Next project: a palletizing cobot with a vacuum gripper, for small food and parts packers who order from our catalogue and have nobody to spare for stacking boxes. It stands at the end of a conveyor and fills two 1,200 x 1,000 mm pallets, one at each side, up to 1.3 m including the pallet. The usual carton is 400 x 300 x 250 mm. We'll sell it as 25 kg at 1,635 mm reach from its turning axis, and it should manage six cartons a minute. I expect 200 a year, and the build cost has to stay near €19,000 or these customers won't look at it.

They have tight halls and one small forklift. Keep the station within 2.0 x 1.5 m of floor and under 500 kg, and let it be lifted on forks 120 mm wide and 45 mm thick. They have 230 V single phase, of which we may take 4.4 kW, and air at 6 bar. It's dusty and gets splashed, so IP54. People will walk up to it, so it has to suit ISO 10218. If the power fails, the arm must stay where it is and the carton must stay on. Some customers will fit their own tool, so give them an ISO 9409-1 flange, size 80 with six M8. One fitter with hand tools must be able to change failed electronics without taking the arm down.

We have our own machining, welding, sheet metal, printing and paint, and the usual suppliers for mouldings, castings, forgings, rubber, profiles, gears and drives. Use whatever pays at this volume.

## Design

**Carton, pallets and pace**

1. *Load cases.* A 25 kg carton lifted at half a g pulls 25 x 9.81 x 1.5 = 368 N on the gripper. Six a minute leaves 10 s a cycle. With the pallets' long sides along the base, the farthest carton centre lies √(445² + 1,250²) = 1,327 mm from the turning axis.

**An arm that keeps the carton level**

2. *Jointed arm.* A lifting column with a level folding arm would take gravity off the joints. It would need about 1.1 m of guided stroke under roughly 1,000 N m of tilt, and a tall machined column. A jointed arm needs only rotary joints, which can share parts, so it suits the cost aim.

3. *Levelling by a fifth motor.* Parallel rods would keep the cups level without power, but they close like scissors beside people's hands. A fifth joint, slaved to shoulder and elbow, uses the same drive as the tool axis.

4. *Lengths.* The shoulder is 1,135 mm above the floor, the upper arm 785 long and the forearm 836. The tool axis stands 215 aside, so reach is √(1,621² + 215²) = 1,635.2 mm; a forearm of 835 would miss the 1,635 by 0.8. Upper arm and forearm run in separate planes, with 115 mm between their collars, which leaves room for a hand.

**Torque, joint by joint**

5. *Shoulder load.* I estimate gripper, wrist and carton at 46 kg, elbow 23, forearm 4 and upper arm 6. Then 9.81 x (46 x 1.62 + 23 x 0.785 + 4 x 1.2 + 6 x 0.39) = 980 N m. The half-g lift adds half of that, and the rotors' inertia brings it to about 1,560, still to be tested.

| Axis | Still / lift, N m | Rated / peak, N m | Speed |
|---|---|---|---|
| Base | 0 / turning only | 320 / 900 | 130°/s |
| Shoulder | 980 / 1,560 | 1,050 / 1,650 | 90°/s |
| Elbow | 395 / 730 | 586 / 802 | 120°/s |
| Levelling | near 0, tool plumb | 87 / 204 | 180°/s |
| Tool | turning only | 87 / 204 | 180°/s |

6. *Reducers.* The elbow's strain wave unit, at 586 N m, is too weak for the shoulder. A cycloidal unit at the elbow would add 4 kg, or 4 x 9.81 x 0.785 = 31 N m, to a shoulder with only 70 to spare. So base and shoulder are cycloidal, and the rest strain wave.

7. *Motors.* The shoulder gets 8.2 N m x 160 x 0.8 = 1,050. The elbow uses the same motor. The base has half its length: 900 N m on about 142 kg m², the rotor not counted, gives 6.3 rad/s², so a 90° swing takes about 1.1 s.

**Joints that open from behind**

8. *Hollow stack.* From the output back come reducer, frameless motor, brake, motor encoder, driver board and output encoder, round a tube for the cables. The board lies under the rear cover, where one fitter reaches it. One board design serves all five joints, which cuts cost and spares.

9. *Housings.* Six A356 castings have walls of 5 to 6 mm and are machined at their three ends. At 200 of each a year, sand patterns pay better than dies or milling from solid.

10. *Links.* The 6061 tubes are Ø125 x 5 and Ø100 x 4, bonded and screwed over turned cones. At their thinned, drilled ends the lift gives less than 40 MPa in each. A hole's edge sees about three times that, so its fatigue life has to be worked out.

**Standing on a small floor**

11. *Column.* It is 150 x 150 x 8 box section. Beside the hand hole the lift gives about 15 MPa. Stiffness matters more: 980,000 x 740 / (210,000 x 14.5 million) x 1,621 = 0.4 mm at the tool.

12. *T-shaped base.* Without wings the feet stand 347 mm from the axis. In the lift, 361 kg of fixed weight then holds 1,230 N m against 1,070 of tipping. Wings at the front move the tipping line out to 477 mm: about 1,550 against 920. A full-speed swing pulls outward as well; that sum is still to be done. They also locate the pallets. The deck is 12 mm plate on box beams, cheaper at this volume than a cast base. Fork openings are 218 wide and reach 60 above the floor.

**Holding the carton**

13. *Cups.* Forty-eight cups of 36 N cover 331 x 292 mm and pull 1,728 N, 4.7 times the lift. One ejector feeds the 24 outer cups and one the 24 inner ones, parted by a rib in the chamber, so each half lies evenly about the carton's middle. If one fails, the other still pulls 24 x 36 = 864 N, 2.3 times the straight lift; a left or right half would hold a still carton with almost nothing in hand, and not a moving one. The hood is vacuum-formed ABS with 3° of draft, because 200 a year don't repay an injection mould.

**Power, stopping, cables and air**

14. *Supply.* The arm runs on 48 V behind an 80 A fuse, so it draws at most 3.84 kW for long. The motors could ask for more together, and the controller must hold them back.

15. *Stopping.* Stop button, guard sockets and pendant go to a safety relay on two channels. After 0.3 s it cuts the drives' torque and drops both contactors. Spring brakes hold 10 x 160 = 1,600 N m at the shoulder. A buffer battery feeds the controller, and through it the ejector valves.

16. *Cables.* Two 48 V cores and a bus go from board to board through the hollow shafts. The cores are 16 mm² to the shoulder, 6 mm² to the elbow and 2.5 mm² to the wrist, with a 40 A fuse at the shoulder's board and a 20 A fuse at the start of the forearm. Ties take pull and twist off the terminals. Air and valve leads run outside in a Ø22 conduit, with free loops at base, elbow and wrist.

**Making**

- Base and column: laser-cut plate and sawn box section, welded and coated. The arm's seat is faced after welding.
- Cabinet: 2 mm sheet on a 4 mm plinth, cut, bent and seam-welded.
- Housings, foot and joint covers: sand cast, then machined.
- Hubs, shafts, cones, caps and motor cans: turned.
- Vacuum chamber: milled from plate.
- Sleeves: cut and rolled. Gaskets: die or laser cut.
- Bought: reducers, motors, brakes, encoders, bearings, seals, cups, ejectors, air unit, power supplies, controller, safety relay, switchgear, levelling feet, conduit and screws.

**Assembly and service**

1. Weld and coat the base; bolt on the column.
2. Wire the cabinet, lower it over the column and screw it down.
3. Build each joint on the bench: reducer from the front, motor to board from the rear.
4. Bolt the foot under the base joint and lower both onto the column.
5. Add shoulder, upper arm, elbow, forearm and wrist, connecting each board through its open housing.
6. Close covers, sleeves and caps; fit gripper and conduit.
7. Set zeros, test stops, run loaded. On site, set the feet through the deck.

For service, take off one cover or cap, then leads, cable plate, encoder ring and board.

**Check against the brief**

- Payload 25 kg: not shown. On estimated masses the shoulder has only 7% in hand at rest and about 6% in the lift, so the arm's parts must be weighed, and lightened if they exceed the estimate.
- Reach 1,635 mm: met, 1,635.2 mm.
- Pallets to 1.3 m: reach met; the farthest top carton needs 1,418 of the arm's 1,621 mm. Paths round the stack are to be tested.
- Six cartons a minute: to be tested.
- Floor 2.0 x 1.5 m: met, 1,758 x 1,320 over mains plug and anchors.
- Under 500 kg: met by estimate, 415 kg.
- Forks 120 x 45: met, openings 218 x 60.
- 230 V, 4.4 kW: not shown; 3.84 kW plus 0.24 for the controls leaves 0.32 for losses, so the controller must cap the arm lower, and that be tested.
- Air at 6 bar: the circuit is laid out for it; vacuum is to be tested.
- IP54: open. The plinth has no seal to the deck, the top box none at its ends and the base joint no V-ring; all must be added, then tested.
- ISO 10218: missed, and to be tested once scanners and hard stops are in. At full reach the base axis alone moves the tool at up to 3.7 m/s, too fast for contact, so it must slow down or be guarded when people are near. Safety laser scanners on the guard sockets must stop it before anyone comes within reach; their fields have to be worked out, as they extend past the arm's reach and in a tight hall passers-by will stop it, and they add to the build cost.
- Power failure: the brakes hold an arm at rest, met with 1,600 N m against 980 at the shoulder; stopping a moving one and holding the carton are to be tested.
- ISO 9409-1-80, six M8: met, on Ø80 with a Ø50 pilot.
- Board change by one fitter: met by layout, each board behind a cover or cap with four screws and the cabinet's devices behind its door; the time is to be tested.
- €19,000: not costed; it must be before release, scanners included. Shared drives, one board, sand castings, welded plate and the formed hood serve it.

These points stay open:

- The levelling motor can't hold a carton out sideways for long: about 145 N m against 87 rated. Its brake holds only 150, so the controller must keep the tool plumb.
- Travel limits are in software only, with no hard stops to save the conduit. A torn conduit can cost the carton its vacuum, so each joint must get hard stops; their strength has to be worked out, and they may take some travel.
- The cable in the levelling joint twists over a short length; its life has to be worked out and tested.
- If one gripper half fails, the other holds the carton in a straight lift; whether either half alone also holds it through a slowed swing is to be tested. The inner cups are the weaker half there, as they cover only 247 x 190 mm. At 10 m/s² their outer row needs about 41 N a cup against 36, so the controller must slow the arm once a half is lost.
- The screws between output hub and reducer need high preload: 1,650 / (12 x 0.15 x 0.05) = 18.3 kN per M8 at the shoulder, and about 10 kN per M6 at the elbow. Class 8.8 gives about 17 and 9, so they must be at least class 10.9.

The model that follows has no scanners, hard stops or missing seals added yet. Please don't release it until all are in and tested, and each gripper half has been tried alone.

design.py (build123d, millimetres) builds the pieces and their assembly, and ends with product, the parts list, where each made piece names the folder of its shop programs. Its other words: bodies: what moves as one, the first standing still; joins: how the copies of a body hold; joints: a tree, each at 0 in the pose drawn; couples: gears, screws, belts and cables; cables: drawn only; order: each copy with the way it comes from, and how far; show: about six seconds of the product at work; yearly: how many are made in a year; spec: the ratings, loads, sizes and flows of such a product; drives: what moves each axis; tools: tool points with their payload; unit: two parts of one bought reducer or screw. Part 1 of 5:

FILE: design.py
"""Palletizing cobot, 25 kg at 1635 mm: base, cabinet, arm with four commanded axes and a levelling axis, vacuum gripper."""

import math
from collections import defaultdict, namedtuple
from functools import cache
from types import SimpleNamespace as Sizes

from build123d import *


# ---------------------------------------------------------------- Axes
BASE_FACE_Z = 1067  # output face of the base joint
SHOULDER_Z = 1135
UPPER_ARM = 785
FOREARM = 836
FOREARM_DIP = 0.8
JOINT_Y = -140  # output faces of shoulder and elbow
UPPER_ARM_Y = -248
FOREARM_Y = -12
TOOL_Y = -215
PAYLOAD = 25

# ---------------------------------------------------------------- Joints; z runs from the reducer's output face back to the cover
FIT, WIDE_FIT = 0.04, 0.1  # play of a pilot in a turned bore, and in a milled one or beside a round dowel hole, off the shaft
BOND = 0.06  # gap of a bonded seat
PITCH = {2: 0.4, 3: 0.5, 4: 0.7, 5: 0.8, 6: 1, 8: 1.25, 10: 1.5, 12: 1.75, 16: 2}
CLEAR = {2: 2.4, 3: 3.4, 4: 4.5, 5: 5.5, 6: 6.6, 8: 9, 10: 11, 12: 13.5}
COUNTERBORE = {3: 6, 4: 8, 5: 9.5, 6: 11, 8: 14, 12: 20}
SINK = 2.24  # head of an ISO 10642 screw, in diameters
CLINCH_HOLE = 5.4  # for a self-clinching nut M4

# Hollow reducers with their own output bearing and a tapped motor face: cycloidal at base and shoulder, strain wave further out
CYCLOID = Sizes(flange=190, thick=15, pcd=176, n=12, m=8, screw=30, thread=17, body=160, seat=32, back=76, ring=20, out=134, out_pcd=100, out_n=12, out_m=8, out_screw=20, pilot=70, bore=46, shaft=55)
GEAR_40 = Sizes(flange=170, thick=14, pcd=158, n=12, m=6, screw=25, thread=13, body=140, seat=30, back=70, ring=17, out=118, out_pcd=88, out_n=12, out_m=6, out_screw=20, pilot=70, bore=46, shaft=55)
GEAR_25 = Sizes(flange=115, thick=9, pcd=102, n=8, m=4, screw=16, thread=8.5, body=90, seat=21, back=48.5, ring=12, out=76, out_pcd=62, out_n=12, out_m=4, out_screw=16, pilot=42, bore=24, shaft=32)
# What goes with a motor of one diameter
LARGE = Sizes(stator=115, gap=87, rotor=72, ends=6.5, rim=2.8, slots=24, wire=3.2, lug=6, can=138, can_bore=112, tie_pcd=126, tie_m=5, plate=138, boss=68,
              hub=64, hub_long=8, hub_pcd=55, hub_m=4, hub_bite=6, bearing=(45, 58, 7), brake=92, brake_pcd=82, brake_m=4, brake_screw=25, brake_grip=15.8,
              brake_seat=44, flats=40, ring_pcd=39, bore=34, tube=32, tube_bore=25, tube_bearing=(30, 37, 4), lead_step=12)
SMALL = Sizes(stator=70, gap=51, rotor=40, ends=5, rim=2, slots=18, wire=1.8, lug=1, can=88, can_bore=68, tie_pcd=79, tie_m=3, plate=134, boss=50,
              hub=38, hub_long=6, hub_pcd=32, hub_m=3, hub_bite=4.5, bearing=(25, 37, 7), brake=52, brake_pcd=44, brake_m=3, brake_screw=20, brake_grip=14,
              brake_seat=24.8, flats=21.5, ring_pcd=20.8, bore=16.8, tube=16, tube_bore=12, tube_bearing=(15, 21, 4), lead_step=20)
PLATE = 7  # rear flange
BRAKE_LONG = 20
RING_D, RING_T, RING_PILOT, RING_WEB, RING_M, RING_SCREW = 60, 5, 1, 2, 2, 6  # encoder rings
RING_NUT, TUBE_PITCH = 3, 1  # the nut clamps output ring and bearing against the cable tube's shoulder
# Each encoder ring lies on a shim of its own, picked in steps of 0.1 up to twice this size until its gap is right within 0.1
MOTOR_SHIM, OUTPUT_SHIM, RING_COLLAR, RING_SKIRT = 0.5, 1, 1.5, 2
HEAD_L, HEAD_W, HEAD_T, HEAD_GAP, HEAD_Y = 10, 6, 2.5, 0.5, 27  # read heads
BOARD_D, BOARD_HOLE, BOARD_T, BOARD_PCD = 134, 36, 1.6, 124
BOARD_FLAT = 60  # two flats on board and carrier let the plugs of motor and brake come up
CARRIER_BORE, CARRIER_PILOT, CARRIER_FLOOR, CARRIER_SLOT = 116, 1.5, 5, 60  # the carrier leads the board's heat into the motor's flange
CARRIER_ANGLE, CARRIER_GRIP, CARRIER_WINDOW, LAND_ANGLE, RIM_CUT = 55, 30, 12, 15, 16
PAD_FREE, PAD_GAP = 3, 2.6  # thermal pad under the power stage
# Heavy cores end in ring lugs on solder-in screw terminals; a plus lug M5 doesn't go on the minus screw M6, so the poles can't change places
TERMINAL_X, TERMINAL_Y, PHASE_X, PHASE_PITCH = 20, 48, -39.5, 12
PLUS_TERMINAL = Sizes(m=5, screw=10, wide=10, high=12, pins=3, pitch=3.5, places=[(TERMINAL_X, TERMINAL_Y)])
MINUS_TERMINAL = Sizes(**{**vars(PLUS_TERMINAL), "m": 6, "places": [(TERMINAL_X, -TERMINAL_Y)]})
PHASE_TERMINAL = Sizes(m=4, screw=6, wide=7, high=6, pins=2, pitch=4, places=[(PHASE_X, k * PHASE_PITCH) for k in (-1, 0, 1)])
TERMINALS, POLES = {"Plus": PLUS_TERMINAL, "Minus": MINUS_TERMINAL, "Phase": PHASE_TERMINAL}, {1: PLUS_TERMINAL, -1: MINUS_TERMINAL}
PIN_D, PIN_HOLE, PIN_LONG, SPRING_WASHER = 1.5, 1.8, 3.5, 1
PIN_POCKET, PIN_POCKET_R, PIN_ROOM = 3, 4, 3.5  # the carrier is pocketed under every pin that comes through the board, and so far round it
CORE_D, BUS_D = {16: 7, 6: 4.5, 2.5: 3}, 4.5  # over the insulation, by mm2
BARRELS = {16: (1.2, 8.2, 10), 6: (1, 5.6, 6), 2.5: (0.8, 3.9, 5), 1: (0.8, 3.2, 5)}  # lugs DIN 46234 by mm2: sheet, barrel across and long
PALMS = {(16, 5): (11, 20), (16, 6): (11, 20), (6, 5): (10, 15), (6, 6): (11, 16), (2.5, 5): (10, 14), (2.5, 6): (11, 16),  # by mm2 and screw: width, reach from the hole
         (6, 4): (7.2, 14), (1, 4): (6.6, 12)}  # the motors' lugs are narrow, and pass the rear flange's holes
# Sockets on top of the board; their round plugs lie level, and no plug fits another's socket
BUS_SOCKET = Sizes(x=42, y=0, turn=0, long=12, wide=12, high=21.5, axis=17, d=8, sides=(-1, 1), pins=(3, 2))
BRAKE_SOCKET = Sizes(x=1, y=40, turn=90, long=8, wide=8, high=10, axis=6, d=6, sides=(1,), pins=(2, 1))
THERMISTOR_SOCKET = Sizes(**{**vars(BRAKE_SOCKET), "x": 10})
SOCKET_PITCH, PLUG_IN, PLUG_OUT, LEAD_HOLE = 3, 4, 12, 7.5
MODULES, MODULE_PITCH = ((36.5, 20), (40.5, -16)), 2.54  # middle pins of the converters for 12 and 3.3 V
# A plate over the board, and a bar in each cone, take the ties that keep twist and pull off the terminals
CABLE_PLATE = Sizes(d=136, thick=2, post=11, hub=68, eye=44, arm=12, bay=41, ear=20)
TIE_BAR = Sizes(wide=30, thick=10, lane=20, row=8, play=0.8, screw=25)
BAND_WIDE, BAND_T, BAND_INSIDE, BAND_HOLE, BAND_HOLES = 3.6, 1.1, 7.4, 4.5, 10
LANE_ANGLE, BAND_AT, BUS_BAND, FUSE_AT = 30, {-1: 24.5, 1: 35}, 14.5, 33  # along the inner (-1) and outer (1) core from its terminal
FUSE_D, FUSE_LONG = 12, 40  # in-line holders
FUSE_BAND = 2 * FUSE_AT + FUSE_LONG - BAND_AT[1]


def motor(kit, stack, hub_screw, tie_screw):
    """Heights in a drive, from the reducer's back face."""
    m = Sizes(**vars(kit), stack=stack, hub_screw=hub_screw, tie_screw=tie_screw)
    m.stack_z = 3 + m.ends
    m.drum_z = m.stack_z + stack + 2
    m.bearing_z = m.drum_z + 1.5
    m.can_z = m.stack_z + stack + m.ends + 3
    m.brake_z = m.can_z + PLATE
    m.tie_z = m.brake_z - CARRIER_PILOT * (m.tie_pcd > CARRIER_BORE)
    m.ring_z = m.brake_z + BRAKE_LONG + 1
    m.shaft_z = m.ring_z + RING_PILOT - MOTOR_SHIM
    m.floor_z = m.ring_z + RING_T + 1
    m.journal, m.journal_z = m.tube_bearing[0], m.floor_z + 0.5
    m.board_z = m.floor_z + CARRIER_FLOOR + PAD_GAP
    m.top_ring_z = m.board_z + BOARD_T + HEAD_T + HEAD_GAP
    m.tube_z = m.top_ring_z + RING_T
    m.head_z = m.hub_long + hub_screw - m.hub_bite
    m.lead_r = (m.stator / 2 - m.rim + m.gap / 2 + 1.3) / 2
    return m


MOTOR_25, MOTOR_50, MOTOR_18 = motor(LARGE, 25, 25, 60), motor(LARGE, 50, 50, 90), motor(SMALL, 18, 20, 50)

# Output hubs: screwed to the reducer, and held in the next housing by radial screws; the base's hub is bolted face to face onto the foot
HUB_WEB, HUB_STEP, TUBE_SEAT = 10, 6, 7
SEAL_FACE = 2  # with the hub's step it leaves the fitted width of 8 for a V-ring of type VL
BASE_HUB = Sizes(gear=CYCLOID, motor=MOTOR_25, d=156, long=22, pilot=70, pilot_long=5, pcd=110, n=12, m=8, screw=35, dowel_pcd=136)
SHOULDER_HUB = Sizes(gear=CYCLOID, motor=MOTOR_50, d=188, long=28, recess=154, rim=0, socket=204, z=19, n=12, m=8, screw=25)
ELBOW_HUB = Sizes(gear=GEAR_40, motor=MOTOR_50, d=168, long=28, recess=142, rim=0, socket=184, z=19, n=8, m=6, screw=20)
WRIST_HUB = Sizes(gear=GEAR_25, motor=MOTOR_18, d=116, long=28, recess=96, rim=0, socket=132, z=19, n=8, m=5, screw=16)

# Arm tubes, their collars and the cones at their ends
UPPER_TUBE = Sizes(d=125, wall=5, land=124, bore=116, n=8)  # land and bore are turned at each end
FORE_TUBE = Sizes(d=100, wall=4, land=99, bore=93, n=6)
COLLAR_T, COLLAR_WIDE, COLLAR_M, COLLAR_PLAY = 4, 22, 5, 0.3
SPIGOT, SPIGOT_WALL, SPIGOT_GAP, CONE_PILOT = 50, 7, 0.1, 5
SHOULDER_CONE = Sizes(tube=UPPER_TUBE, d=178, rim=8, foot=143, neck=124, long=32, collar=14, pilot=138, pcd=160, n=8, m=8, screw=25, grip=8, dowel=8)
ELBOW_CONE = Sizes(tube=UPPER_TUBE, d=184, rim=8, foot=184, neck=133, long=36, collar=0, pilot=146, pcd=166, n=8, m=6, screw=16, grip=5, dowel=6)
FOREARM_CONE = Sizes(tube=FORE_TUBE, d=172, rim=8, foot=172, neck=108, long=50, collar=0, pilot=138, pcd=154, n=8, m=6, screw=16, grip=5, dowel=6)
WRIST_CONE = Sizes(tube=FORE_TUBE, d=134, rim=8, foot=134, neck=108, long=26, collar=0, pilot=104, pcd=120, n=8, m=5, screw=16, grip=6, dowel=5)
CLIP_T = 2.5
DOWEL_LONG, DOWEL_IN = 12, 5
DOWEL_FLOAT = 1  # a dowel that only clocks a piece lies in a radial slot, so much longer than wide

# Cast T housings: a barrel along z and a branch along x
STOCK = 2  # left on faces that are machined
COVER_SLANT = 10
BASE_HOUSING = Sizes(d=208, wall=6, front=10, nose=180, taper=6, end=158, slanted=True, gear=CYCLOID, cone=None,
                     z=SHOULDER_Z - BASE_FACE_Z, branch=204, waist=204, face=-JOINT_Y - HUB_STEP, takes=SHOULDER_HUB)
SHOULDER_HOUSING = Sizes(d=208, wall=6, front=SEAL_FACE, nose=208, taper=12, end=205, slanted=True, gear=CYCLOID, cone=None,
                         z=JOINT_Y - UPPER_ARM_Y, branch=184, waist=184, face=117, takes=SHOULDER_CONE)
ELBOW_HOUSING = Sizes(d=194, wall=6, front=SEAL_FACE, nose=188, taper=14, end=246, slanted=False, gear=GEAR_40, cone=None,
                      z=JOINT_Y - UPPER_ARM_Y, branch=186, waist=186, face=107, takes=ELBOW_CONE)
FOREARM_HOUSING = Sizes(d=194, wall=6, front=0, nose=188, taper=3, end=214, slanted=False, gear=None, cone=FOREARM_CONE,
                        z=98, branch=184, waist=184, face=FOREARM_Y - JOINT_Y - HUB_STEP, takes=ELBOW_HUB)
LEVEL_HOUSING = Sizes(d=156, wall=5, front=SEAL_FACE, nose=136, taper=27, end=177, slanted=False, gear=GEAR_25, cone=None,
                      z=82, branch=136, waist=136, face=100, takes=WRIST_CONE)
TOOL_HOUSING = Sizes(d=156, wall=5, front=SEAL_FACE, nose=136, taper=30, end=173, slanted=False, gear=GEAR_25, cone=None,
                     z=106, branch=132, waist=94, face=FOREARM_Y - LEVEL_HOUSING.z - TOOL_Y - HUB_STEP, takes=WRIST_HUB)
CROTCH_R = 4
CLIP_ANGLE, CLIP_Z = 50, 36  # holds the conduit on the tool housing, in front of its branch

COVER_HIGH, COVER_WALL, COVER_PCD, COVER_GRIP, COVER_BOSS = 31, 4, 188, 7, 14  # silver covers
COVER_SECTIONS = ((0, 1), (0.5, 0.97), (0.85, 0.915), (1, 0.83))  # share of the height, share of the rim's size
COVER_RIBS, RIB_PITCH, RIB_WIDE, RIB_HIGH = 7, 10, 6, 2
BADGE_X, BADGE_R = -8, 80  # half-round field inside a bead, below the ribs
GASKET_T = 1.5
CAP_T, CAP_SKIN, CAP_SPIGOT, CAP_SCREW_Z, CAP_GROOVE_Z, CORD = 8, 2.5, 19, 7, 15, 2  # white caps
CAP_WALL, CAP_RIM, CAP_RIM_Z = 6, 13.5, 11  # thick where the screws go in, so that their holes stay blind
CAP_RELIEF, CAP_RELIEF_Z, CAP_LEAD = 1, 10.5, 30  # the screw holes open in a wider bore, which the O-ring passes untouched; a slope of so many degrees leads it on
CORD_SQUEEZE, NOTCH_WIDE, NOTCH_HIGH = 0.15, 10, 2  # two notches take a screwdriver
SLEEVE_T, SLEEVE_GAP = 2, 0.15
SLEEVE_SLIT, SLEEVE_SLOT = 2, 8  # degrees, mm: open at the branch, it springs to the casting's size
ELBOW_SLEEVE = Sizes(on=ELBOW_HOUSING, start=18, ring=24, wrap=176)
FOREARM_SLEEVE = Sizes(on=FOREARM_HOUSING, start=12, ring=18, wrap=200)
LEVEL_SLEEVE = Sizes(on=LEVEL_HOUSING, start=29, ring=24, wrap=228)
TOOL_SLEEVE = Sizes(on=TOOL_HOUSING, start=32, ring=14, wrap=180)

FOOT_FLANGE, FOOT_THICK, FOOT_PCD, FOOT_BORE, FOOT_GRIP, FOOT_Z = 230, 28, 200, 132, 15, 902  # the flange lies under the roof
FOOT_HIGH = BASE_FACE_Z - BASE_HUB.long - FOOT_Z
FOOT_WEB, FOOT_SPOT, FOOT_DRAFT = 18, 15, 1.5  # the hub's screws sit on spot faces under the foot's top
FOOT_CEILING = FOOT_HIGH - FOOT_WEB - 1.5
ARM_PLATE_D, ARM_PLATE_T, ARM_PLATE_Z, ARM_PLATE_PCD = 155, 3, 6, 144  # carries the arm's connector in a recess of the foot
ARM_SOCKET = Sizes(flange=57, thick=3, holes=44.5, barrel=50, long=22, hood=40, high=40, outlet=24)  # circular connector of shell size 32
ARM_PLUG = Sizes(nut=58, grip=28, shell=36, long=72, mated=18)
CONDUIT_D = 22
STAY_ANGLE, STAY_REACH, STAY_WIDE, STAY_T = 180, 215, 40, 6  # carries the conduit round the shoulder
STAY_SCREWS = (-8, 8)  # degrees on the cone's bolt circle
STAY_CLIP = 175  # under the stay's end

# ---------------------------------------------------------------- Gripper
FLANGE_D, FLANGE_LONG = 126, 36
ISO_FACE, ISO_PCD, ISO_PILOT, ISO_STEP = 100, 80, 50, 8  # ISO 9409-1-80-6-M8
ADAPTER_LONG, ADAPTER_T, ADAPTER_D, ADAPTER_BORE, ADAPTER_PCD = 162, 10, 52, 15, 38
ADAPTER_PILOT, ADAPTER_PILOT_LONG, ADAPTER_SEAT, KEY_PCD, KEY_D, KEY_LONG, KEY_IN = 20, 9, 6, 36, 8, 20, 8  # a pilot and two dowels reach into the chamber
CUPS_X, CUPS_Y, CUP_PITCH_X, CUP_PITCH_Y = 8, 6, 42, 51
CUP_D, CUP_HIGH, STEM_D, STEM_LONG = 37, 36, 19, 20
PORT, PORT_PITCH, PORT_DRILL = 9.73, 0.907, 8.8  # G1/8
CHAMBER_L, CHAMBER_W, CHAMBER_T, CHAMBER_R = 340, 300, 15, 28
CHAMBER_FLOOR, CHAMBER_RIM, CHAMBER_RIB, POCKET_R, LINK_WIDE = 6.5, 12, 26, 18, 16
# A rib parts the outer cups from the inner ones; two slots (width, slant, length) lead from one ejector's port past its screw to the outer cups
DIVIDER, OUTER_R, LINK_Y, PORT_WAY = 14, 11, (51, 123), (10, 15, 58)
LID_T, LID_GASKET_T, EJECTOR_X = 3, 2, 92
WASHER_D, WASHER_T = 12, 1.6  # ISO 7089 M6: they lie in the gasket, so that the load hangs on metal
EJECTOR_L, EJECTOR_W, EJECTOR_H, EJECTOR_HOLES = 110, 34, 20, 90
HOOD_L, HOOD_W, HOOD_H, HOOD_R, HOOD_WALL, HOOD_POST = 390, 335, 55, 55, 2.5, 25
HOOD_DRAFT = 3
HOOD_SEAM_Y, HOOD_SEAM_R, HOOD_SEAM_HIGH = 70, 4, 1  # two upright beads on each end
HOOD_EYE, HOOD_PORT = 110, 26
RIM_T, RIM_WIDE, RIM_TAB, RIM_TAB_WIDE = 4, 7, 130, 13

# ---------------------------------------------------------------- Base
BASE_FRONT, BASE_REAR, BASE_HALF, BASE_TOP = -805, 795, 400, 120
WING_REAR, WING_HALF = -555, 660
DECK_T, SKIRT_T, SKIRT_Z = 12, 8, 5
BEAM_W, BEAM_H, BEAM_WALL = 50, 100, 5
DECK_Z = BASE_TOP - DECK_T
FORK_X, FORK_WIDE, FORK_TOP = (-195, 238), 218, 60
BEAM_X = (*(x + s * (FORK_WIDE + BEAM_W) / 2 for x in FORK_X for s in (-1, 1)), BASE_REAR - BEAM_W / 2)
DUCT_Y, DUCT_Z, DUCT_D, DUCT_WALL, RISER_X = 0, 84, 25, 2, 480  # a steel tube takes the mains lead across the fork tunnels
DUCT_FROM, DUCT_TO = BEAM_X[0] - BEAM_W / 2 - 10, BEAM_X[3] + BEAM_W / 2 + 10
GLAND_M, GLAND_PITCH, MAINS_D = 20, 1.5, 11
WINDOW_X, WINDOW_Z, WINDOW_LONG, WINDOW_HIGH = -445, 68, 60, 16
SENSOR_X, SENSOR_LONG = -467, 55  # behind the window, it faces the corner block of a pallet that stands against the wing
BRACKET_SCREW, BRACKET_T = (-375, 82), 6
INLET_Y, INLET_Z, INLET_HOLES = 575, 62, 84
PAD, PAD_T, PAD_Z = 90, 20, 56
STUD_Z, STUD_LONG, SPANNER_HOLE = 35, 65, 36  # the feet are set and locked from above, through holes with flush plugs
HATCH_X, HATCH_L, HATCH_W, HATCH_T, HATCH_HOLES = -433, 140, 128, 2, (116, 102)
ANCHOR_LEG, ANCHOR_WIDE, ANCHOR_T = 60, 70, 5
ANCHOR_Y, ANCHOR_Z, ANCHOR_HOLES, ANCHOR_SLOT = BASE_HALF - SKIRT_T - ANCHOR_WIDE / 2 - 2, 38, 34, 25  # slots let it follow the feet

# ---------------------------------------------------------------- Column
COLUMN, COLUMN_WALL, COLUMN_PLATE, COLUMN_FOOT, COLUMN_HEAD = 150, 8, 20, (230, 300), 230
COLUMN_BOLTS = [(x, y) for x in (-90, -30, 30, 90) for y in (-128, 128)]
HEAD_PLATE, HEAD_STOCK, HEAD_BORE, HEAD_SEAT = 22, 3, 120, 250  # after welding, the arm's seat is faced into the head, flat within 0.05
HEAD_CLAMPS = [(x, y) for x in (-102, 102) for y in (-102, 102)]
COLUMN_LONG = FOOT_Z - BASE_TOP - COLUMN_PLATE - HEAD_PLATE
HAND_Z, HAND_HOLE, TRUNK_Z = 815, 102, 785  # through bulkhead and column a hand reaches the arm's plug, whose lead runs there

# ---------------------------------------------------------------- Cabinet
CAB_FRONT, CAB_REAR, CAB_HALF, CAB_TOP = -295, 775, 175, 940
SEAMS = (-100, 124)
CAB_R, SHEET, RETURN = 35, 2, 22
SLOPE_X, SLOPE = 545, 41
SLOPE_Z = CAB_TOP - (CAB_REAR - SLOPE_X) * math.tan(math.radians(SLOPE))
PLINTH_T, PLINTH_OUT, PLINTH_IN = 4, 18, 17
CAB_Z, WALL_TOP = BASE_TOP + PLINTH_T, CAB_TOP - SHEET
PLINTH_SCREWS = [*((x, s * (CAB_HALF + 10)) for x in (-247, -112, -80, 112, 144, 440, 745) for s in (-1, 1)), (CAB_FRONT - 10, 0), (CAB_REAR + 10, 0)]
DOOR_X, DOOR_INSET, DOOR_LAP, DOOR_SEAL, GASKET_FREE = 225, 35, 25, 4, 6
FRAME, FRAME_WALL, FRAME_R, FRAME_INSET, FRAME_X, FRAME_GAP = 20, 1.5, 60, 50, 660, 30  # square tube that stiffens the door
HINGE_Z, HINGE_HIGH, HINGE_HOLES, HINGE_X = (245, 757), 50, 30, (-20, 9)
LOCK_X, LOCK_Z = 692, (228, 594)
SOCKETS = [(-112, 221), (-112, 257), (-112, 293), (110, 225), (110, 345)]  # y, z on the front
PLUGGED = [(-112, 349), (-112, 395), (-112, 445)]
UNION, UNION_LONG = (110, 175), 44
AIR_UNIT_Y, AIR_UNIT_Z, AIR_UNIT_OUT, AIR_UNIT_STEP, AIR_UNIT_HOLES = 22, 428, 42, 52, ((-36, 88), (36, 88))
BOX_FRONT, BOX_LONG, BOX_W, BOX_H, BOX_WALL, BOX_FOOT, BOX_VENT = -255, 164, 184, 52, 3, 16, -72
OUTLET_X, OUTLET_Y, OUTLET_L, OUTLET_W, OUTLET_H = 25, -138, 100, 34, 46
BACKPLATE, BACKPLATE_T, BACKPLATE_POST = (260, 705, 195, 700), 4, 15  # x and z from and to
BACKPLATE_TAB = (520, 850)  # x and z that it reaches under the roof
PANEL_AT, PANEL_W, PANEL_H, BUTTON_AT, BUTTON_Y = 115, 204, 148, 250, (-120, -55, 10, 110)  # down the slope
ISOLATOR_Z, FAN_Z, VENT_Z, FAN = 660, 260, 500, 150  # on the back
SERVICE_X, SERVICE_Z, SERVICE_W, SERVICE_H, SERVICE_LAP = -182, 390, 144, 474, 17  # on the far side: the way to the sockets' backs
# Shell and column may stand 5 off each other, across or in height: the foam seal finds its place on the foot's turned neck, and only then two covers press it onto the roof
ROOF_PLAY, ROOF_SEAL_T, ROOF_SEAL_SET, ROOF_SEAL_GRIP = 5, 4, 2.7, 1.5
ROOF_HOLE = FOOT_FLANGE + 2 * ROOF_PLAY
FOOT_COVER_X, FOOT_COVER_HALF, FOOT_COVER_T = (-262, -28, 140), 172, 3  # front edge, joint and rear edge
FOOT_COVER_SCREWS = [(x, s * y) for x, y in ((-215, 161), (-115, 161), (-42, 161), (20, 161), (112, 140), (112, 75)) for s in (-1, 1)]
FOOT_COVER_TOP = CAB_TOP + ROOF_SEAL_SET + FOOT_COVER_T
DEVICE_EAR, PANEL_NUT = 14, 4
DEVICES = {  # width, height, depth, x and z on the backplate
    "Arm supply": (190, 290, 110, 375, 385), "Control supply": (60, 110, 110, 315, 620), "Safety relay": (68, 110, 115, 385, 620),
    "Breaker": (54, 90, 75, 455, 620), "Controller": (160, 110, 60, 590, 620), "Contactor": (45, 85, 90, 520, 460),
    "Mains filter": (55, 120, 60, 660, 460), "Brake chopper": (160, 110, 70, 590, 290),
    "Buffer battery": (90, 110, 100, 345, 770), "Terminal strip": (80, 60, 50, 470, 755)}
CONTACTOR_STEP = 62
EARTH_BAR = Sizes(x=560, z=207, ways=10, pitch=11, wide=14, deep=24, holes=126)  # one clamp for each conductor


# ================================================================ Drawing aids
def corners(points):
    """A closed outline as (u, v, r), r being the radius of the arc that leads there (positive to the left), or 0 for a line.
    A third number on a point given is the size of its chamfer or, if negative, of its radius."""
    out = []
    for a, b, c in zip([points[-1], *points], points, [*points[1:], points[0]]):
        p, size = Vector(b[:2]), b[2] if len(b) > 2 else 0
        back, on = (Vector(a[:2]) - p).normalized(), (Vector(c[:2]) - p).normalized()
        leg = size if size >= 0 else -size / math.tan(math.radians(back.get_angle(on)) / 2)
        first, second = p + back * leg, p + on * leg
        out.append((first.X, first.Y, 0))
        if size:
            out.append((second.X, second.Y, math.copysign(size, on.cross(back).Z) if size < 0 else 0))
    return out


def sketch(points, plane=Plane.XZ):
    """The face inside such an outline; on XZ, its points are (radius, z)."""
    ends = corners(points)
    with BuildSketch(plane) as drawn:
        with BuildLine():
            for a, b in zip([ends[-1], *ends], ends):
                if b[2]:
                    RadiusArc(a[:2], b[:2], -b[2])
                elif math.dist(a[:2], b[:2]) > 1e-6:
                    Line(a[:2], b[:2])
        make_face()
    return drawn.sketch


def inset(points, by, closed=True):
    """The line that runs so far to the left of the points."""
    ways = [(Vector(b[:2]) - Vector(a[:2])).normalized() for a, b in zip(points, [*points[1:], points[0]])]
    before, after = ([ways[-1], *ways[:-1]], ways) if closed else ([ways[0], *ways[:-1]], [*ways[:-1], ways[-2]])
    moved = [Vector(p[:2]) + Vector(0, 0, 1).cross(a + b) * (by / (1 + a.dot(b))) for p, a, b in zip(points, before, after)]
    return [(p.X, p.Y) for p in moved]


def folded(points, thick):
    """Section of a sheet that bends to the left along its outer face; the third number is a bend's inner radius."""
    radii = [p[2] if len(p) > 2 else 0 for p in points]
    outer = [(*p[:2], -(r + thick) if r else 0) for p, r in zip(points, radii)]
    return outer + [(*p, -r) for p, r in zip(inset(points, thick, closed=False), radii)][::-1]


def rod(d, z0, z1, mode=Mode.ADD):
    with Locations((0, 0, (z0 + z1) / 2)):
        Cylinder(d / 2, z1 - z0, mode=mode)


def block(x0, x1, y0, y1, z0, z1, mode=Mode.ADD):
    with Locations(((x0 + x1) / 2, (y0 + y1) / 2, (z0 + z1) / 2)):
        Box(x1 - x0, y1 - y0, z1 - z0, mode=mode)


def frame(origin, z, x):
    return Plane(origin=origin, z_dir=z, x_dir=x).location


def point(place, *p):
    return (place * Pos(*p)).position


def way(place, *d):
    return (point(place, *d) - place.position).normalized()


def circle(d, n, z=0, start=0):
    return [Vector(d / 2, 0, z).rotate(Axis.Z, start + k * 360 / n) for k in range(n)]


def grid(a, b):
    return [(x * a / 2, y * b / 2) for x in (-1, 1) for y in (-1, 1)]


UP, DOWN = Vector(0, 0, 1), Vector(0, 0, -1)
Bore = namedtuple("Bore", "at along d depth m thread pitch sink kind", defaults=(0, 0, 0, 0, "drill"))


def plain(places, along, d, depth, kind="drill", sink=0):
    """Drilled holes; kind "flat" for a counterbore, "ream" for a dowel hole, "slot" for a dowel's milled slot."""
    return [Bore(Vector(p), Vector(along), d, depth, sink=sink, kind=kind) for p in places]


def hole_and_slot(places, along, d, depth):
    """In the piece that slips over two dowels: the reamed hole places it, and the slot clocks it."""
    return plain(places[:1], along, d, depth, "ream") + plain(places[1:], along, d + FIT, depth, "slot")


def tapped(places, along, m, thread, pitch=0, drill=0):
    """Tapped holes, drilled three pitches deeper than their thread."""
    pitch = pitch or PITCH[m]
    return [Bore(Vector(p), Vector(along), drill or round(m - pitch + 0.01, 1), thread + 3 * pitch, m, thread, pitch) for p in places]


def run_out(thick, m):
    """How deep a tap goes to thread a wall right through."""
    return thick + 2 * PITCH.get(m, 1) + 0.6


def radial(kind, d, n, z, start, *sizes, **more):
    """n holes that point at the axis from a circle."""
    return [h for p in circle(d, n, z, start) for h in kind([p], Vector(-p.X, -p.Y, 0).normalized(), *sizes, **more)]


def moved(holes, place):
    return [h._replace(at=point(place, h.at), along=way(place, h.along)) for h in holes]


@cache
def drill_shape(d, depth, m, thread, sink, kind):
    mouth = [(sink / 2 + 0.5, -0.5), (d / 2, (sink - d) / 2)] if sink else [(m / 2, -0.5), (m / 2, thread), (d / 2, thread)] if m else [(d / 2, -0.5)]
    with BuildPart() as tool:
        revolve(sketch([(0, -0.5), *mouth, (d / 2, depth), (0, depth + (0 if kind == "flat" else 0.3 * d))]))
    return tool.part.solid()


def slot_shape(h):
    with BuildPart() as tool:
        with BuildSketch(Plane(h.at, x_dir=(h.at.X, h.at.Y, 0), z_dir=h.along)):
            SlotCenterToCenter(DOWEL_FLOAT, h.d)
        extrude(amount=h.depth)
    return tool.part.solid()


def drill(holes):
    add([slot_shape(h) if h.kind == "slot" else drill_shape(h.d, h.depth, h.m, h.thread, h.sink, h.kind).moved(Plane(h.at, z_dir=h.along).location) for h in holes], mode=Mode.SUBTRACT)


def turned(profile, holes=()):
    with BuildPart() as piece:
        revolve(sketch(profile))
        if holes:
            drill(holes)
    return piece.part


def ring(outer, inner, z0, z1, edge=0):
    return [(inner / 2, z0, edge), (outer / 2, z0, edge), (outer / 2, z1, edge), (inner / 2, z1, edge)]


# ================================================================ Housings
BRANCH = frame((0, 0, 0), (1, 0, 0), (0, 1, 0))  # z along the branch, x across the barrel
NOSE = frame((0, 0, 0), (0, 0, -1), (0, 1, 0))


def branch_place(h, out=0):
    return Pos(out, 0, h.z) * BRANCH


def rim_place(h):
    """The end that the cover or cap sits on; a slanted one rises toward the branch."""
    return Pos(0, 0, h.end) * Rot(0, -COVER_SLANT * h.slanted, 0)


def cap_bore(h):
    return h.d - 2 * h.wall - 2


def cap_relief(h):
    """The wider mouth of a cap's bore, with both lead-ins."""
    r, slope = cap_bore(h) / 2 + CAP_RELIEF, CAP_RELIEF / math.tan(math.radians(CAP_LEAD))
    return turned([(0, 0), (r + 0.5, 0), (r, -0.5), (r, -CAP_RELIEF_Z), (r - CAP_RELIEF, -CAP_RELIEF_Z - slope), (0, -CAP_RELIEF_Z - slope)])


def is_cone(seat):
    return hasattr(seat, "tube")


def housing_bores(h):
    """Machined bores (diameter, depth) at the nose, the rim and the branch."""
    g, seat = h.gear, h.takes
    nose = [(g.flange + 2, g.seat - h.front), (g.body, g.seat + g.ring + 3 - h.front)] if g else [(h.cone.pilot, CONE_PILOT + 2)]
    return nose, [] if h.slanted else [(cap_bore(h), CAP_SPIGOT + 6)], [(seat.pilot, CONE_PILOT + 2) if is_cone(seat) else (seat.d, seat.long - HUB_STEP)]


def housing_throat(h):
    """Radius of the cored way through the branch."""
    return housing_bores(h)[2][0][0] / 2 - (STOCK if is_cone(h.takes) else 5)


def barrel_body(h, past=0):
    end = h.end + past + 25 * h.slanted
    nose = [(0, h.front - past), (h.nose / 2, h.front - past)] if past else [(0, h.front)]
    return turned([*nose, (h.nose / 2, h.front), (h.d / 2, h.front + h.taper), (h.d / 2, end), (0, end)])


def branch_body(h, past=0):
    flare = [(h.waist / 2, h.d / 2 + 3), (h.branch / 2, h.d / 2 + 13)] if h.waist < h.branch else []
    return turned([(0, 0), (h.waist / 2, 0), *flare, (h.branch / 2, h.face + past), (0, h.face + past)]).moved(branch_place(h))


def housing_room(h, past=45):
    """What the core leaves free, running out past the three ends."""
    g, seat, inner = h.gear, h.takes, h.d / 2 - h.wall
    nose, _, [(_, mouth_depth)] = housing_bores(h)
    first, neck = nose[0][0] / 2 - STOCK, nose[-1][0] / 2 - STOCK
    ring_z = g.seat + g.ring if g else 18
    front = [(first, g.seat - STOCK - 1, -3), (neck, g.seat - STOCK)] if g else []
    lip = inner if h.slanted else cap_bore(h) / 2 - STOCK
    rear = [] if h.slanted else [(inner, h.end - CAP_SPIGOT - 6, -4), (lip, h.end - CAP_SPIGOT - 2)]
    throat = housing_throat(h)
    throat_x, wide = h.face - (seat.screw if is_cone(seat) else mouth_depth) - 4, h.waist / 2 - h.wall
    with BuildPart() as branch:
        add(turned([(0, 0), (wide, 0), (wide, throat_x - 8, -5), (throat, throat_x), (throat, h.face + past), (0, h.face + past)]).moved(branch_place(h)))
        if g and h.z - wide < ring_z:
            rod(h.d + 1, -50, ring_z + 8, Mode.SUBTRACT)  # the barrel's wall runs through behind the reducer's seat
    with BuildPart() as room:
        revolve(sketch([(0, -past - 35), (first, -past - 35), *front, (neck, ring_z), (inner, ring_z + 8, -6), *rear, (lip, h.end + past + 20), (0, h.end + past + 20)]))
        add(branch.part)
        if h.slanted:
            for p in circle(COVER_PCD, 4, 0, 45):  # bosses for the cover's screws
                add(turned([(0, -26), (COVER_BOSS / 2 + 2, -18), (COVER_BOSS / 2 + 2, STOCK + 1), (0, STOCK + 1)]).moved(rim_place(h) * Pos(p)), mode=Mode.SUBTRACT)
    return room.part


def cone_seat_holes(c):
    return tapped(circle(c.pcd, c.n, 0, 180 / c.n), DOWN, c.m, c.screw - c.grip + 1.5) + plain(circle(c.pcd, 1), DOWN, c.dowel, DOWEL_LONG - DOWEL_IN + 1, "ream")


def socket_holes(hub):
    """In the housing that takes a hub, from the hub's own origin."""
    return radial(plain, hub.socket, hub.n, -hub.z, 180 / hub.n, CLEAR[hub.m], (hub.socket - hub.d) / 2 + 1, sink=SINK * hub.m)


def cap_holes(h, d):
    return radial(plain, d, 4, h.end - CAP_SCREW_Z, 45, CLEAR[4], h.wall + 2)


def clip_place():
    return Rot(0, 0, CLIP_ANGLE) * frame((TOOL_HOUSING.d / 2, 0, CLIP_Z), (1, 0, 0), DOWN)


def housing_holes(h):
    """Holes at the nose, the rim and the branch."""
    g, seat = h.gear, h.takes
    nose = tapped(circle(g.pcd, g.n, g.seat, 180 / g.n), UP, g.m, g.thread) if g else moved(cone_seat_holes(h.cone), NOSE)
    rim = moved(tapped(circle(COVER_PCD, 4, 0, 45), DOWN, 4, 10), rim_place(h)) if h.slanted else cap_holes(h, h.d)
    branch = moved(cone_seat_holes(seat), branch_place(h, h.face)) if is_cone(seat) else moved(socket_holes(seat), branch_place(h, h.face + HUB_STEP))
    clip = moved(tapped([(0, 0, 0)], DOWN, 4, 7), clip_place()) if h is TOOL_HOUSING else []
    return nose, rim + clip, branch


def bore_shape(steps, lead=0.8, before=1):
    """Stepped bores below a face at z = 0, with a lead-in."""
    points = [(0, before), (steps[0][0] / 2 + lead, before), *([(steps[0][0] / 2 + lead, 0), (steps[0][0] / 2, -lead)] if lead else [])]
    for (d, depth), after in zip(steps, [*steps[1:], (0, 0)]):
        points += [(d / 2, -depth), (after[0] / 2, -depth)]
    return turned(points)


def housing_outside(h, past=0):
    with BuildPart() as outside:
        add(barrel_body(h, past))
        add(branch_body(h, past))
        if h.d - h.waist > 20:  # the branch blends into the barrel
            fillet([e for e in outside.edges() if e.geom_type == GeomType.BSPLINE and e.length > 20], CROTCH_R)
    return outside.part


def make_housing(h):
    nose, rim, branch = housing_bores(h)
    overhung = h.z - h.branch / 2 < h.front  # the branch hangs below the barrel's nose
    with BuildPart() as housing:
        add(housing_outside(h))
        if h.slanted:
            split(bisect_by=Plane(rim_place(h)), keep=Keep.BOTTOM)
        add(housing_room(h), mode=Mode.SUBTRACT)
        add((bore_shape(nose, 0, 60) if overhung else bore_shape(nose)).moved(Pos(0, 0, h.front) * NOSE), mode=Mode.SUBTRACT)
        add(bore_shape(branch).moved(branch_place(h, h.face)), mode=Mode.SUBTRACT)
        if rim:
            add(bore_shape(rim, 0).moved(rim_place(h)), mode=Mode.SUBTRACT)
            add(cap_relief(h).moved(rim_place(h)), mode=Mode.SUBTRACT)
        for holes in housing_holes(h):
            drill(holes)
    return housing.part


def foot_rim(z):
    """Radius of the flange's cast rim."""
    return FOOT_FLANGE / 2 - z * math.tan(math.radians(FOOT_DRAFT))


def foot_profile():
    neck, pilot, recess = BASE_HUB.d / 2, BASE_HUB.pilot / 2, (ARM_PLATE_D + 1) / 2
    return [(recess, 0, 0.5), (foot_rim(0), 0), (foot_rim(FOOT_THICK), FOOT_THICK), (neck, FOOT_THICK, -4), (neck, FOOT_HIGH, 0.5), (pilot, FOOT_HIGH, 0.8), (pilot, FOOT_CEILING),
            (FOOT_BORE / 2, FOOT_CEILING, -3), (FOOT_BORE / 2, ARM_PLATE_Z), (recess, ARM_PLATE_Z)]


def base_hub_bolts(z):
    return circle(BASE_HUB.pcd, BASE_HUB.n, z, 180 / BASE_HUB.n)


def foot_holes():
    """From below, and from above."""
    bolts, seat = circle(FOOT_PCD, 8, 0, 22.5), FOOT_HIGH - FOOT_WEB
    return (plain(bolts, UP, CLEAR[12], FOOT_THICK) + hole_and_slot(circle(FOOT_PCD, 2), UP, 8, DOWEL_IN + 1) + tapped(circle(ARM_PLATE_PCD, 4, ARM_PLATE_Z), UP, 4, 9)
            + plain(base_hub_bolts(seat - 2), UP, FOOT_SPOT, 2, "flat"),
            plain([p + UP * FOOT_THICK for p in bolts], DOWN, COUNTERBORE[12], FOOT_THICK - FOOT_GRIP, "flat") + plain(base_hub_bolts(FOOT_HIGH), DOWN, CLEAR[BASE_HUB.m], FOOT_WEB + 1)
            + hole_and_slot(circle(BASE_HUB.dowel_pcd, 2, FOOT_HIGH, 90), DOWN, 8, DOWEL_IN + 1))


def make_arm_foot():
    with BuildPart() as foot:
        revolve(sketch(foot_profile()))
        for holes in foot_holes():
            drill(holes)
    return foot.part


def arm_plate_holes():
    return through(grid(ARM_SOCKET.holes, ARM_SOCKET.holes), ARM_PLATE_T, 4, ARM_PLATE_T)


def make_connector_plate():
    with BuildPart() as piece:
        with BuildSketch():
            Circle(ARM_PLATE_D / 2)
            Circle(ARM_SOCKET.hood / 2 + 3, mode=Mode.SUBTRACT)
            with PolarLocations(ARM_PLATE_PCD / 2, 4):
                Circle(CLEAR[4] / 2, mode=Mode.SUBTRACT)
        extrude(amount=ARM_PLATE_T)
        drill(arm_plate_holes())
    return piece.part


def make_arm_socket():  # under z = 0 its flange and barrel, above it the angled hood with the cable clamp
    s = ARM_SOCKET
    with BuildPart() as body:
        extrude(sketch(oblong(s.flange, s.flange, 5), Plane.XY), amount=-s.thick)
        rod(s.barrel, -s.thick - s.long, 0)
        rod(s.hood, 0, s.high)
        drill(plain(at_z(grid(s.holes, s.holes), 0), DOWN, CLEAR[4], s.thick + 1, "flat"))
    return body.part


def make_arm_plug():  # from the face that meets the socket's
    p, r = ARM_PLUG, ARM_SOCKET.barrel / 2
    return turned([(0, 0), (r, 0), (r, p.mated, 1), (p.nut / 2, p.mated, 1), (p.nut / 2, p.mated - p.grip, 1), (p.shell / 2, p.mated - p.grip - 8), (p.shell / 2, p.mated - p.long, 2), (0, p.mated - p.long)])


# ================================================================ Covers, caps and sleeves
COVER_TOP = Pos(0, 0, COVER_HIGH) * Rot(0, COVER_SLANT, 0)  # the cover's face, square to the joint's axis


def cover_body(wall=0):
    a, b = BASE_HOUSING.d / 2 / math.cos(math.radians(COVER_SLANT)), BASE_HOUSING.d / 2
    with BuildPart() as body:
        for high, size in COVER_SECTIONS:
            with BuildSketch(Plane(Pos(0, 0, high * (COVER_HIGH - wall)) * Rot(0, high * COVER_SLANT, 0))):
                Ellipse(a * size - wall * (1.2 - 0.4 * high), b * size - wall * (1.2 - 0.4 * high))
        loft()
    return body.part


def cover_holes():
    places = circle(COVER_PCD, 4, 0, 45)
    return plain(places, UP, CLEAR[4], COVER_GRIP + 1), plain([p + UP * (COVER_GRIP + 1) for p in places], DOWN, COUNTERBORE[4], 1, "flat")


def cover_niches(wall, floor):
    """Open toward the rim, one round each screw."""
    with BuildPart() as niches:
        with BuildSketch(Plane.XY.offset(floor)):
            with PolarLocations(COVER_PCD / 2 + 10, 4, 45):
                SlotCenterToCenter(20, COUNTERBORE[4] + 2 + 2 * wall)
        extrude(amount=2 * COVER_HIGH, taper=-2)
    return niches.part


def cover_room():
    with BuildPart() as room:
        add(cover_body(COVER_WALL))
        add(cover_niches(COVER_WALL, -1), mode=Mode.SUBTRACT)
    return room.part


def cover_outside():
    flat = COVER_SECTIONS[-1][1] * BASE_HOUSING.d / 2
    with BuildPart() as cover:
        add(cover_body())
        add(cover_niches(0, COVER_GRIP + 0.6), mode=Mode.SUBTRACT)
        with BuildSketch(Plane(COVER_TOP)):  # cooling ribs
            for k in range(COVER_RIBS):
                with Locations((k * RIB_PITCH, 0)):
                    Rectangle(RIB_WIDE, 2 * math.sqrt(flat ** 2 - (k * RIB_PITCH) ** 2) - 16)
        extrude(amount=RIB_HIGH, taper=30)
        for inside, high, mode in ((0, RIB_HIGH, Mode.ADD), (RIB_WIDE - 1, -RIB_HIGH, Mode.SUBTRACT)):  # bead round the badge's field
            with BuildSketch(Plane(COVER_TOP).offset(max(0, -high))):
                Circle(BADGE_R - inside)
                with Locations((BADGE_X - inside, 0)):
                    Rectangle(BADGE_R, 2 * BADGE_R, align=(Align.MAX, Align.CENTER), mode=Mode.INTERSECT)
            extrude(amount=high, taper=30, mode=mode)
    return cover.part


def make_joint_cover():
    with BuildPart() as cover:
        add(cover_outside())
        add(cover_room(), mode=Mode.SUBTRACT)
        for holes in cover_holes():
            drill(holes)
    return cover.part


def make_cover_gasket():
    with BuildPart() as gasket:
        with BuildSketch():
            Circle(BASE_HOUSING.d / 2)
            Circle(BASE_HOUSING.d / 2 - BASE_HOUSING.wall - 1, mode=Mode.SUBTRACT)
            with PolarLocations(COVER_PCD / 2, 4, 45):
                Circle(COVER_BOSS / 2)
                Circle(CLEAR[4] / 2, mode=Mode.SUBTRACT)
        extrude(amount=GASKET_T)
    return gasket.part


def sleeve_d(h):
    return h.d + 2 * (SLEEVE_GAP + SLEEVE_T)


def cap_profile(h):
    spigot, edge = cap_bore(h) / 2 - 0.05, sleeve_d(h) / 2
    return [(0, CAP_T - CAP_SKIN), (spigot - CAP_RIM, CAP_T - CAP_SKIN, -2), (spigot - CAP_RIM, -CAP_RIM_Z, 0.5), (spigot - CAP_WALL, -CAP_RIM_Z),
            (spigot - CAP_WALL, -CAP_SPIGOT, 0.5), (spigot, -CAP_SPIGOT, 1), (spigot, 0.5 - CAP_RELIEF_Z), (spigot + CAP_RELIEF, 0.5 - CAP_RELIEF_Z, 0.3), (spigot + CAP_RELIEF, 0),
            (edge, 0, 0.5), (edge, CAP_T, -6), (0, CAP_T)]

def cap_groove(h):
    """Root diameter, and z from and to."""
    return round(cap_bore(h) - 2 * (1 - CORD_SQUEEZE) * CORD, 1), -CAP_GROOVE_Z - 0.7 * CORD, -CAP_GROOVE_Z + 0.7 * CORD


def cap_threads(h):
    return radial(tapped, cap_bore(h) + 2 * CAP_RELIEF, 4, -CAP_SCREW_Z, 45, 4, 10)


def make_cap(h):
    root, z0, z1 = cap_groove(h)
    with BuildPart() as cap:
        revolve(sketch(cap_profile(h)))
        revolve(sketch(ring(h.d, root, z0, z1)), mode=Mode.SUBTRACT)
        with BuildSketch(), PolarLocations(sleeve_d(h) / 2 - 1 + NOTCH_WIDE / 2, 2, 90):
            SlotCenterToCenter(NOTCH_WIDE, NOTCH_WIDE)
        extrude(amount=NOTCH_HIGH, mode=Mode.SUBTRACT)
        drill(cap_threads(h))
    return cap.part


def make_cap_seal(h):
    with BuildPart() as seal:
        Torus((cap_groove(h)[0] + CORD) / 2, CORD / 2)
    return seal.part


def make_sleeve(s):
    """A half shell opposite the branch, with a slit ring at the capped end."""
    h = s.on
    with BuildPart() as sleeve:
        revolve(sketch(ring(sleeve_d(h), sleeve_d(h) - 2 * SLEEVE_T, h.end - s.ring, h.end), Plane.XZ.rotated((0, 0, SLEEVE_SLIT / 2))), revolution_arc=360 - SLEEVE_SLIT)
        revolve(sketch(ring(sleeve_d(h), sleeve_d(h) - 2 * SLEEVE_T, s.start, h.end - s.ring), Plane.XZ.rotated((0, 0, 180 - s.wrap / 2))), revolution_arc=s.wrap)
        for hole in cap_holes(h, sleeve_d(h)):
            with BuildSketch(Plane(hole.at, x_dir=UP.cross(hole.along), z_dir=hole.along)):
                SlotOverall(SLEEVE_SLOT, hole.d)
            extrude(amount=2 * SLEEVE_T, both=True, mode=Mode.SUBTRACT)
    return sleeve.part


# ================================================================ Links
def cone_profile(c):
    spigot = c.tube.bore / 2 - SPIGOT_GAP
    bore, slope = spigot - SPIGOT_WALL, [(c.foot / 2, c.rim)] if c.foot < c.d else []
    return [(c.pilot / 2 - 5, -CONE_PILOT, 0.5), ((c.pilot - WIDE_FIT) / 2, -CONE_PILOT, 0.5), ((c.pilot - WIDE_FIT) / 2, 0), (c.d / 2, 0, 0.5), (c.d / 2, c.rim, 0.5 if slope else 0), *slope,
            (c.neck / 2, c.long), (spigot, c.long), (spigot, c.long + SPIGOT, 1), (bore, c.long + SPIGOT, 1), (bore, c.long - 8), (c.pilot / 2 - 5, 2)]


def tube_screws(c, kind, d, z, *sizes, **more):
    return radial(kind, d, c.tube.n, z, 180 / c.tube.n, *sizes, **more)


def stay_places(z=0, turn=0):
    return [circle(SHOULDER_CONE.pcd, 1, z, turn + angle)[0] for angle in STAY_SCREWS]


def cone_holes(c):
    """Holes from the flange's face, counterbores from the tube's side, and threads."""
    bolts = circle(c.pcd, c.n, 0, 180 / c.n)
    sunk = plain([p + UP * c.long for p in bolts], DOWN, COUNTERBORE[c.m], c.long - c.grip, "flat") if c.foot == c.d else []
    stay = [] if sunk else tapped(stay_places(c.rim, STAY_ANGLE), DOWN, 5, run_out(c.rim, 5))
    return (plain(bolts, UP, CLEAR[c.m], c.grip + 1) + plain(circle(c.pcd, 1), UP, c.dowel, DOWEL_IN + 1, "ream"), sunk,
            tube_screws(c, tapped, c.tube.bore, c.long + c.collar + COLLAR_WIDE / 2, COLLAR_M, run_out(SPIGOT_WALL, COLLAR_M)) + stay)


def make_cone(c):
    with BuildPart() as cone:
        revolve(sketch(cone_profile(c)))
        for holes in cone_holes(c):
            drill(holes)
    return cone.part


UPPER_TUBE.ends, FORE_TUBE.ends = (SHOULDER_CONE, ELBOW_CONE), (FOREARM_CONE, WRIST_CONE)
UPPER_TUBE.long = UPPER_ARM - SHOULDER_HOUSING.face - ELBOW_HOUSING.face - SHOULDER_CONE.long - ELBOW_CONE.long
FORE_TUBE.long = FOREARM - FOREARM_HOUSING.z - LEVEL_HOUSING.face - FOREARM_CONE.long - WRIST_CONE.long


def tube_holes(t):
    first, last = t.ends
    return [h for z in (first.collar + COLLAR_WIDE / 2, t.long - last.collar - COLLAR_WIDE / 2) for h in tube_screws(first, plain, t.d, z, CLEAR[COLLAR_M], t.wall + 1)]


def arm_tube_profile(t):
    """Drawn tube, turned under the collars and bored over the spigots."""
    first, last = (c.collar + COLLAR_WIDE for c in t.ends)
    raw, deep = t.d / 2 - t.wall, SPIGOT + 3
    return [(t.bore / 2, 0, 0.5), (t.land / 2, 0, 0.5), (t.land / 2, first), (t.d / 2, first + 1), (t.d / 2, t.long - last - 1), (t.land / 2, t.long - last), (t.land / 2, t.long, 0.5),
            (t.bore / 2, t.long, 0.5), (t.bore / 2, t.long - deep), (raw, t.long - deep - 1), (raw, deep + 1), (t.bore / 2, deep)]


def make_arm_tube(t):
    return turned(arm_tube_profile(t), tube_holes(t))


def collar_profile(t):
    return ring(t.d + 2 * COLLAR_T, t.land + COLLAR_PLAY, 0, COLLAR_WIDE, 0.5)


def collar_holes(t):
    d = t.d + 2 * COLLAR_T
    return (tube_screws(t.ends[0], plain, d, COLLAR_WIDE / 2, CLEAR[COLLAR_M], COLLAR_T + 1.5, sink=SINK * COLLAR_M)
            + radial(tapped, d, 1, COLLAR_WIDE / 2, 0, 4, run_out(COLLAR_T + 0.5, 4)))


def make_collar(t):
    return turned(collar_profile(t), collar_holes(t))


def tie_bar_long(t):
    return t.bore - 2 * (SPIGOT_GAP + SPIGOT_WALL) - TIE_BAR.play


def tie_bar_holes(t):
    b = TIE_BAR
    bands = [(x, core * b.lane + y, b.thick) for core in (1, 0, -1) for x, y in grid(2 * b.row, BAND_HOLES)]
    return plain(bands, DOWN, BAND_HOLE, b.thick + 1) + [h for s in (-1, 1) for h in tapped([(0, s * tie_bar_long(t) / 2, b.thick / 2)], (0, -s, 0), COLLAR_M, 12)]


def make_tie_bar(t):  # across a cone's spigot, on the ends of two of the collar's screws
    return plate(oblong(TIE_BAR.wide, tie_bar_long(t)), TIE_BAR.thick, holes=tie_bar_holes(t))


def stay_holes():
    return tapped([(STAY_CLIP, 0, STAY_T)], DOWN, 4, run_out(STAY_T, 4))


def make_conduit_stay():
    with BuildPart() as stay:
        with BuildSketch():
            add(sketch([(0, -STAY_WIDE / 2), (STAY_REACH, -STAY_WIDE / 2, -5), (STAY_REACH, STAY_WIDE / 2, -5), (0, STAY_WIDE / 2)], Plane.XY))
            Circle(SHOULDER_CONE.foot / 2 + 0.5, mode=Mode.SUBTRACT)
            with Locations(*stay_places()):
                Circle(6.1 / 2, mode=Mode.SUBTRACT)
        extrude(amount=STAY_T)
        drill(stay_holes())
    return stay.part


# ================================================================ Made parts of a joint
def hub_face(g, m):
    """Bore and pilot of what is screwed to a reducer's output."""
    return [((g.pilot - FIT) / 2, 0), ((g.pilot - FIT) / 2, 2.5, 0.5), ((m.journal + BOND) / 2, 2.5, 0.5), ((m.journal + BOND) / 2, -TUBE_SEAT), (m.tube_bore / 2, -TUBE_SEAT)]


def hub_profile(hub):
    r = (hub.d - WIDE_FIT) / 2
    return [(hub.motor.tube_bore / 2, -HUB_WEB, -2), (hub.recess / 2, -HUB_WEB, -1), (hub.recess / 2, -hub.long, 0.5), (r, -hub.long, 1), (r, 0, 0.5), *hub_face(hub.gear, hub.motor)]


def output_holes(g):
    return plain(circle(g.out_pcd, g.out_n), DOWN, CLEAR[g.out_m], HUB_WEB + 1)


def hub_threads(hub):
    return radial(tapped, hub.d, hub.n, -hub.z, 180 / hub.n, hub.m, run_out((hub.d - hub.recess) / 2, hub.m))


def make_hub(hub):
    return turned(hub_profile(hub), output_holes(hub.gear) + hub_threads(hub))


def base_hub_profile():
    h = BASE_HUB
    pilot, end = (h.pilot - WIDE_FIT) / 2, -h.long - h.pilot_long
    return [(h.motor.tube_bore / 2, end, -3), (pilot, end, 0.8), (pilot, -h.long), (h.d / 2, -h.long, 0.5), (h.d / 2, 0, 1), *hub_face(h.gear, h.motor)]


def base_hub_holes():
    """From the reducer's side, and from the foot's."""
    h, g = BASE_HUB, BASE_HUB.gear
    return output_holes(g), (plain(circle(g.out_pcd, g.out_n, -h.long), UP, COUNTERBORE[g.out_m], h.long - HUB_WEB, "flat") + tapped(base_hub_bolts(-h.long), UP, h.m, run_out(h.long, h.m))
                             + plain(circle(h.dowel_pcd, 2, -h.long), UP, 8, DOWEL_LONG - DOWEL_IN + 1, "ream"))


def make_base_hub():
    with BuildPart() as hub:
        revolve(sketch(base_hub_profile()))
        for holes in base_hub_holes():
            drill(holes)
    return hub.part


def tool_flange_profile():
    r = (WRIST_HUB.d - WIDE_FIT) / 2
    return [(SMALL.tube_bore / 2, -HUB_WEB, 1), (ISO_PILOT / 2, -HUB_WEB, -1), (ISO_PILOT / 2, -FLANGE_LONG, 1), (ISO_FACE / 2, -FLANGE_LONG, 1), (ISO_FACE / 2, ISO_STEP - FLANGE_LONG),
            (FLANGE_D / 2, ISO_STEP - FLANGE_LONG, 4), (FLANGE_D / 2, -HUB_STEP, 0.5), (r, -HUB_STEP), (r, 0, 0.5), *hub_face(GEAR_25, MOTOR_18)]


def tool_flange_holes():
    g = GEAR_25
    return output_holes(g), (plain(circle(g.out_pcd, g.out_n, -FLANGE_LONG), UP, COUNTERBORE[g.out_m], FLANGE_LONG - HUB_WEB, "flat")
                             + tapped(circle(ISO_PCD, 6, -FLANGE_LONG, 37.5), UP, 8, 17) + plain(circle(ISO_PCD, 1, -FLANGE_LONG, 67.5), UP, 8, DOWEL_LONG - DOWEL_IN + 1, "ream"))


def make_tool_flange():
    with BuildPart() as flange:
        revolve(sketch(tool_flange_profile()))
        for holes in tool_flange_holes():
            drill(holes)
    return flange.part


def cable_tube_profile(g, m):
    """Turned down for the hub at the front, and for bearing, encoder ring and nut at the rear, where its mouth is rounded for the cables."""
    r, bore, shoulder, end = m.journal / 2, m.tube_bore / 2, g.back + m.journal_z, g.back + m.tube_z
    return [(bore, -TUBE_SEAT, 0.3), (r, -TUBE_SEAT, 0.4), (r, 3), (m.tube / 2, 3), (m.tube / 2, shoulder), (r, shoulder), (r, end, 0.4), (bore, end, bore + 0.7 - r)]


def make_cable_tube(g, m):
    return turned(cable_tube_profile(g, m))


def rotor_shaft_profile(m):
    seat, shoulder, drum, end = m.bearing[0] / 2 + 0.008, m.rotor / 2 + 2.5, (m.rotor - BOND) / 2, m.shaft_z
    return [(m.hub / 2, 2, 0.5), (shoulder, 2, 0.3), (shoulder, m.stack_z - 2), (drum, m.stack_z - 2), (drum, m.drum_z, 0.3), (m.bearing[0] / 2 + 1.5, m.drum_z), (m.bearing[0] / 2 + 1.5, m.bearing_z),
            (seat, m.bearing_z), (seat, m.bearing_z + m.bearing[2] + 1), (m.brake_seat / 2, m.bearing_z + m.bearing[2] + 3), (m.brake_seat / 2, end, 0.3),
            (m.bore / 2, end, 0.3), (m.bore / 2, m.hub_long, 0.5), (m.hub / 2, m.hub_long)]


def rotor_shaft_holes(m):
    return (plain(circle(m.hub_pcd, 6, m.hub_long), UP, CLEAR[m.hub_m], m.head_z - m.hub_long + 1),
            plain(circle(m.hub_pcd, 6, m.bearing_z), DOWN, COUNTERBORE[m.hub_m] - 0.2, m.bearing_z - m.head_z, "flat")
            + tapped(circle(m.ring_pcd, 4, m.shaft_z, 45), DOWN, RING_M, RING_SCREW - RING_WEB + 1))


def make_rotor_shaft(m):
    with BuildPart() as shaft:
        revolve(sketch(rotor_shaft_profile(m)))
        for s in (-1, 1):  # flats that drive the brake's disc
            with Locations((0, s * (m.flats / 2 + 5), m.brake_z + 1)):
                Box(m.brake_seat, 10, m.shaft_z - m.brake_z - 1, align=(Align.CENTER, Align.CENTER, Align.MIN), mode=Mode.SUBTRACT)
        for holes in rotor_shaft_holes(m):
            drill(holes)
    return shaft.part


def tie_places(m, z):
    return circle(m.tie_pcd, 4, z)


def lead_places(m, z):
    """Three phases and the winding's thermistor."""
    return [Vector(m.lead_r, 0, z).rotate(Axis.Z, angle) for angle in (180 + m.lead_step, 180, 180 - m.lead_step, 90 - m.lead_step)]


def can_profile(m):
    return [(m.can_bore / 2, 0, 0.5), (m.can / 2, 0, 0.5), (m.can / 2, m.can_z, 0.5), ((m.stator + BOND) / 2, m.can_z, 0.8), ((m.stator + BOND) / 2, m.stack_z), (m.can_bore / 2, m.stack_z)]


def can_holes(m):
    return plain(tie_places(m, m.can_z), DOWN, m.tie_m * 1.2, m.can_z + 0.5)


def make_motor_can(m):
    return turned(can_profile(m), can_holes(m))
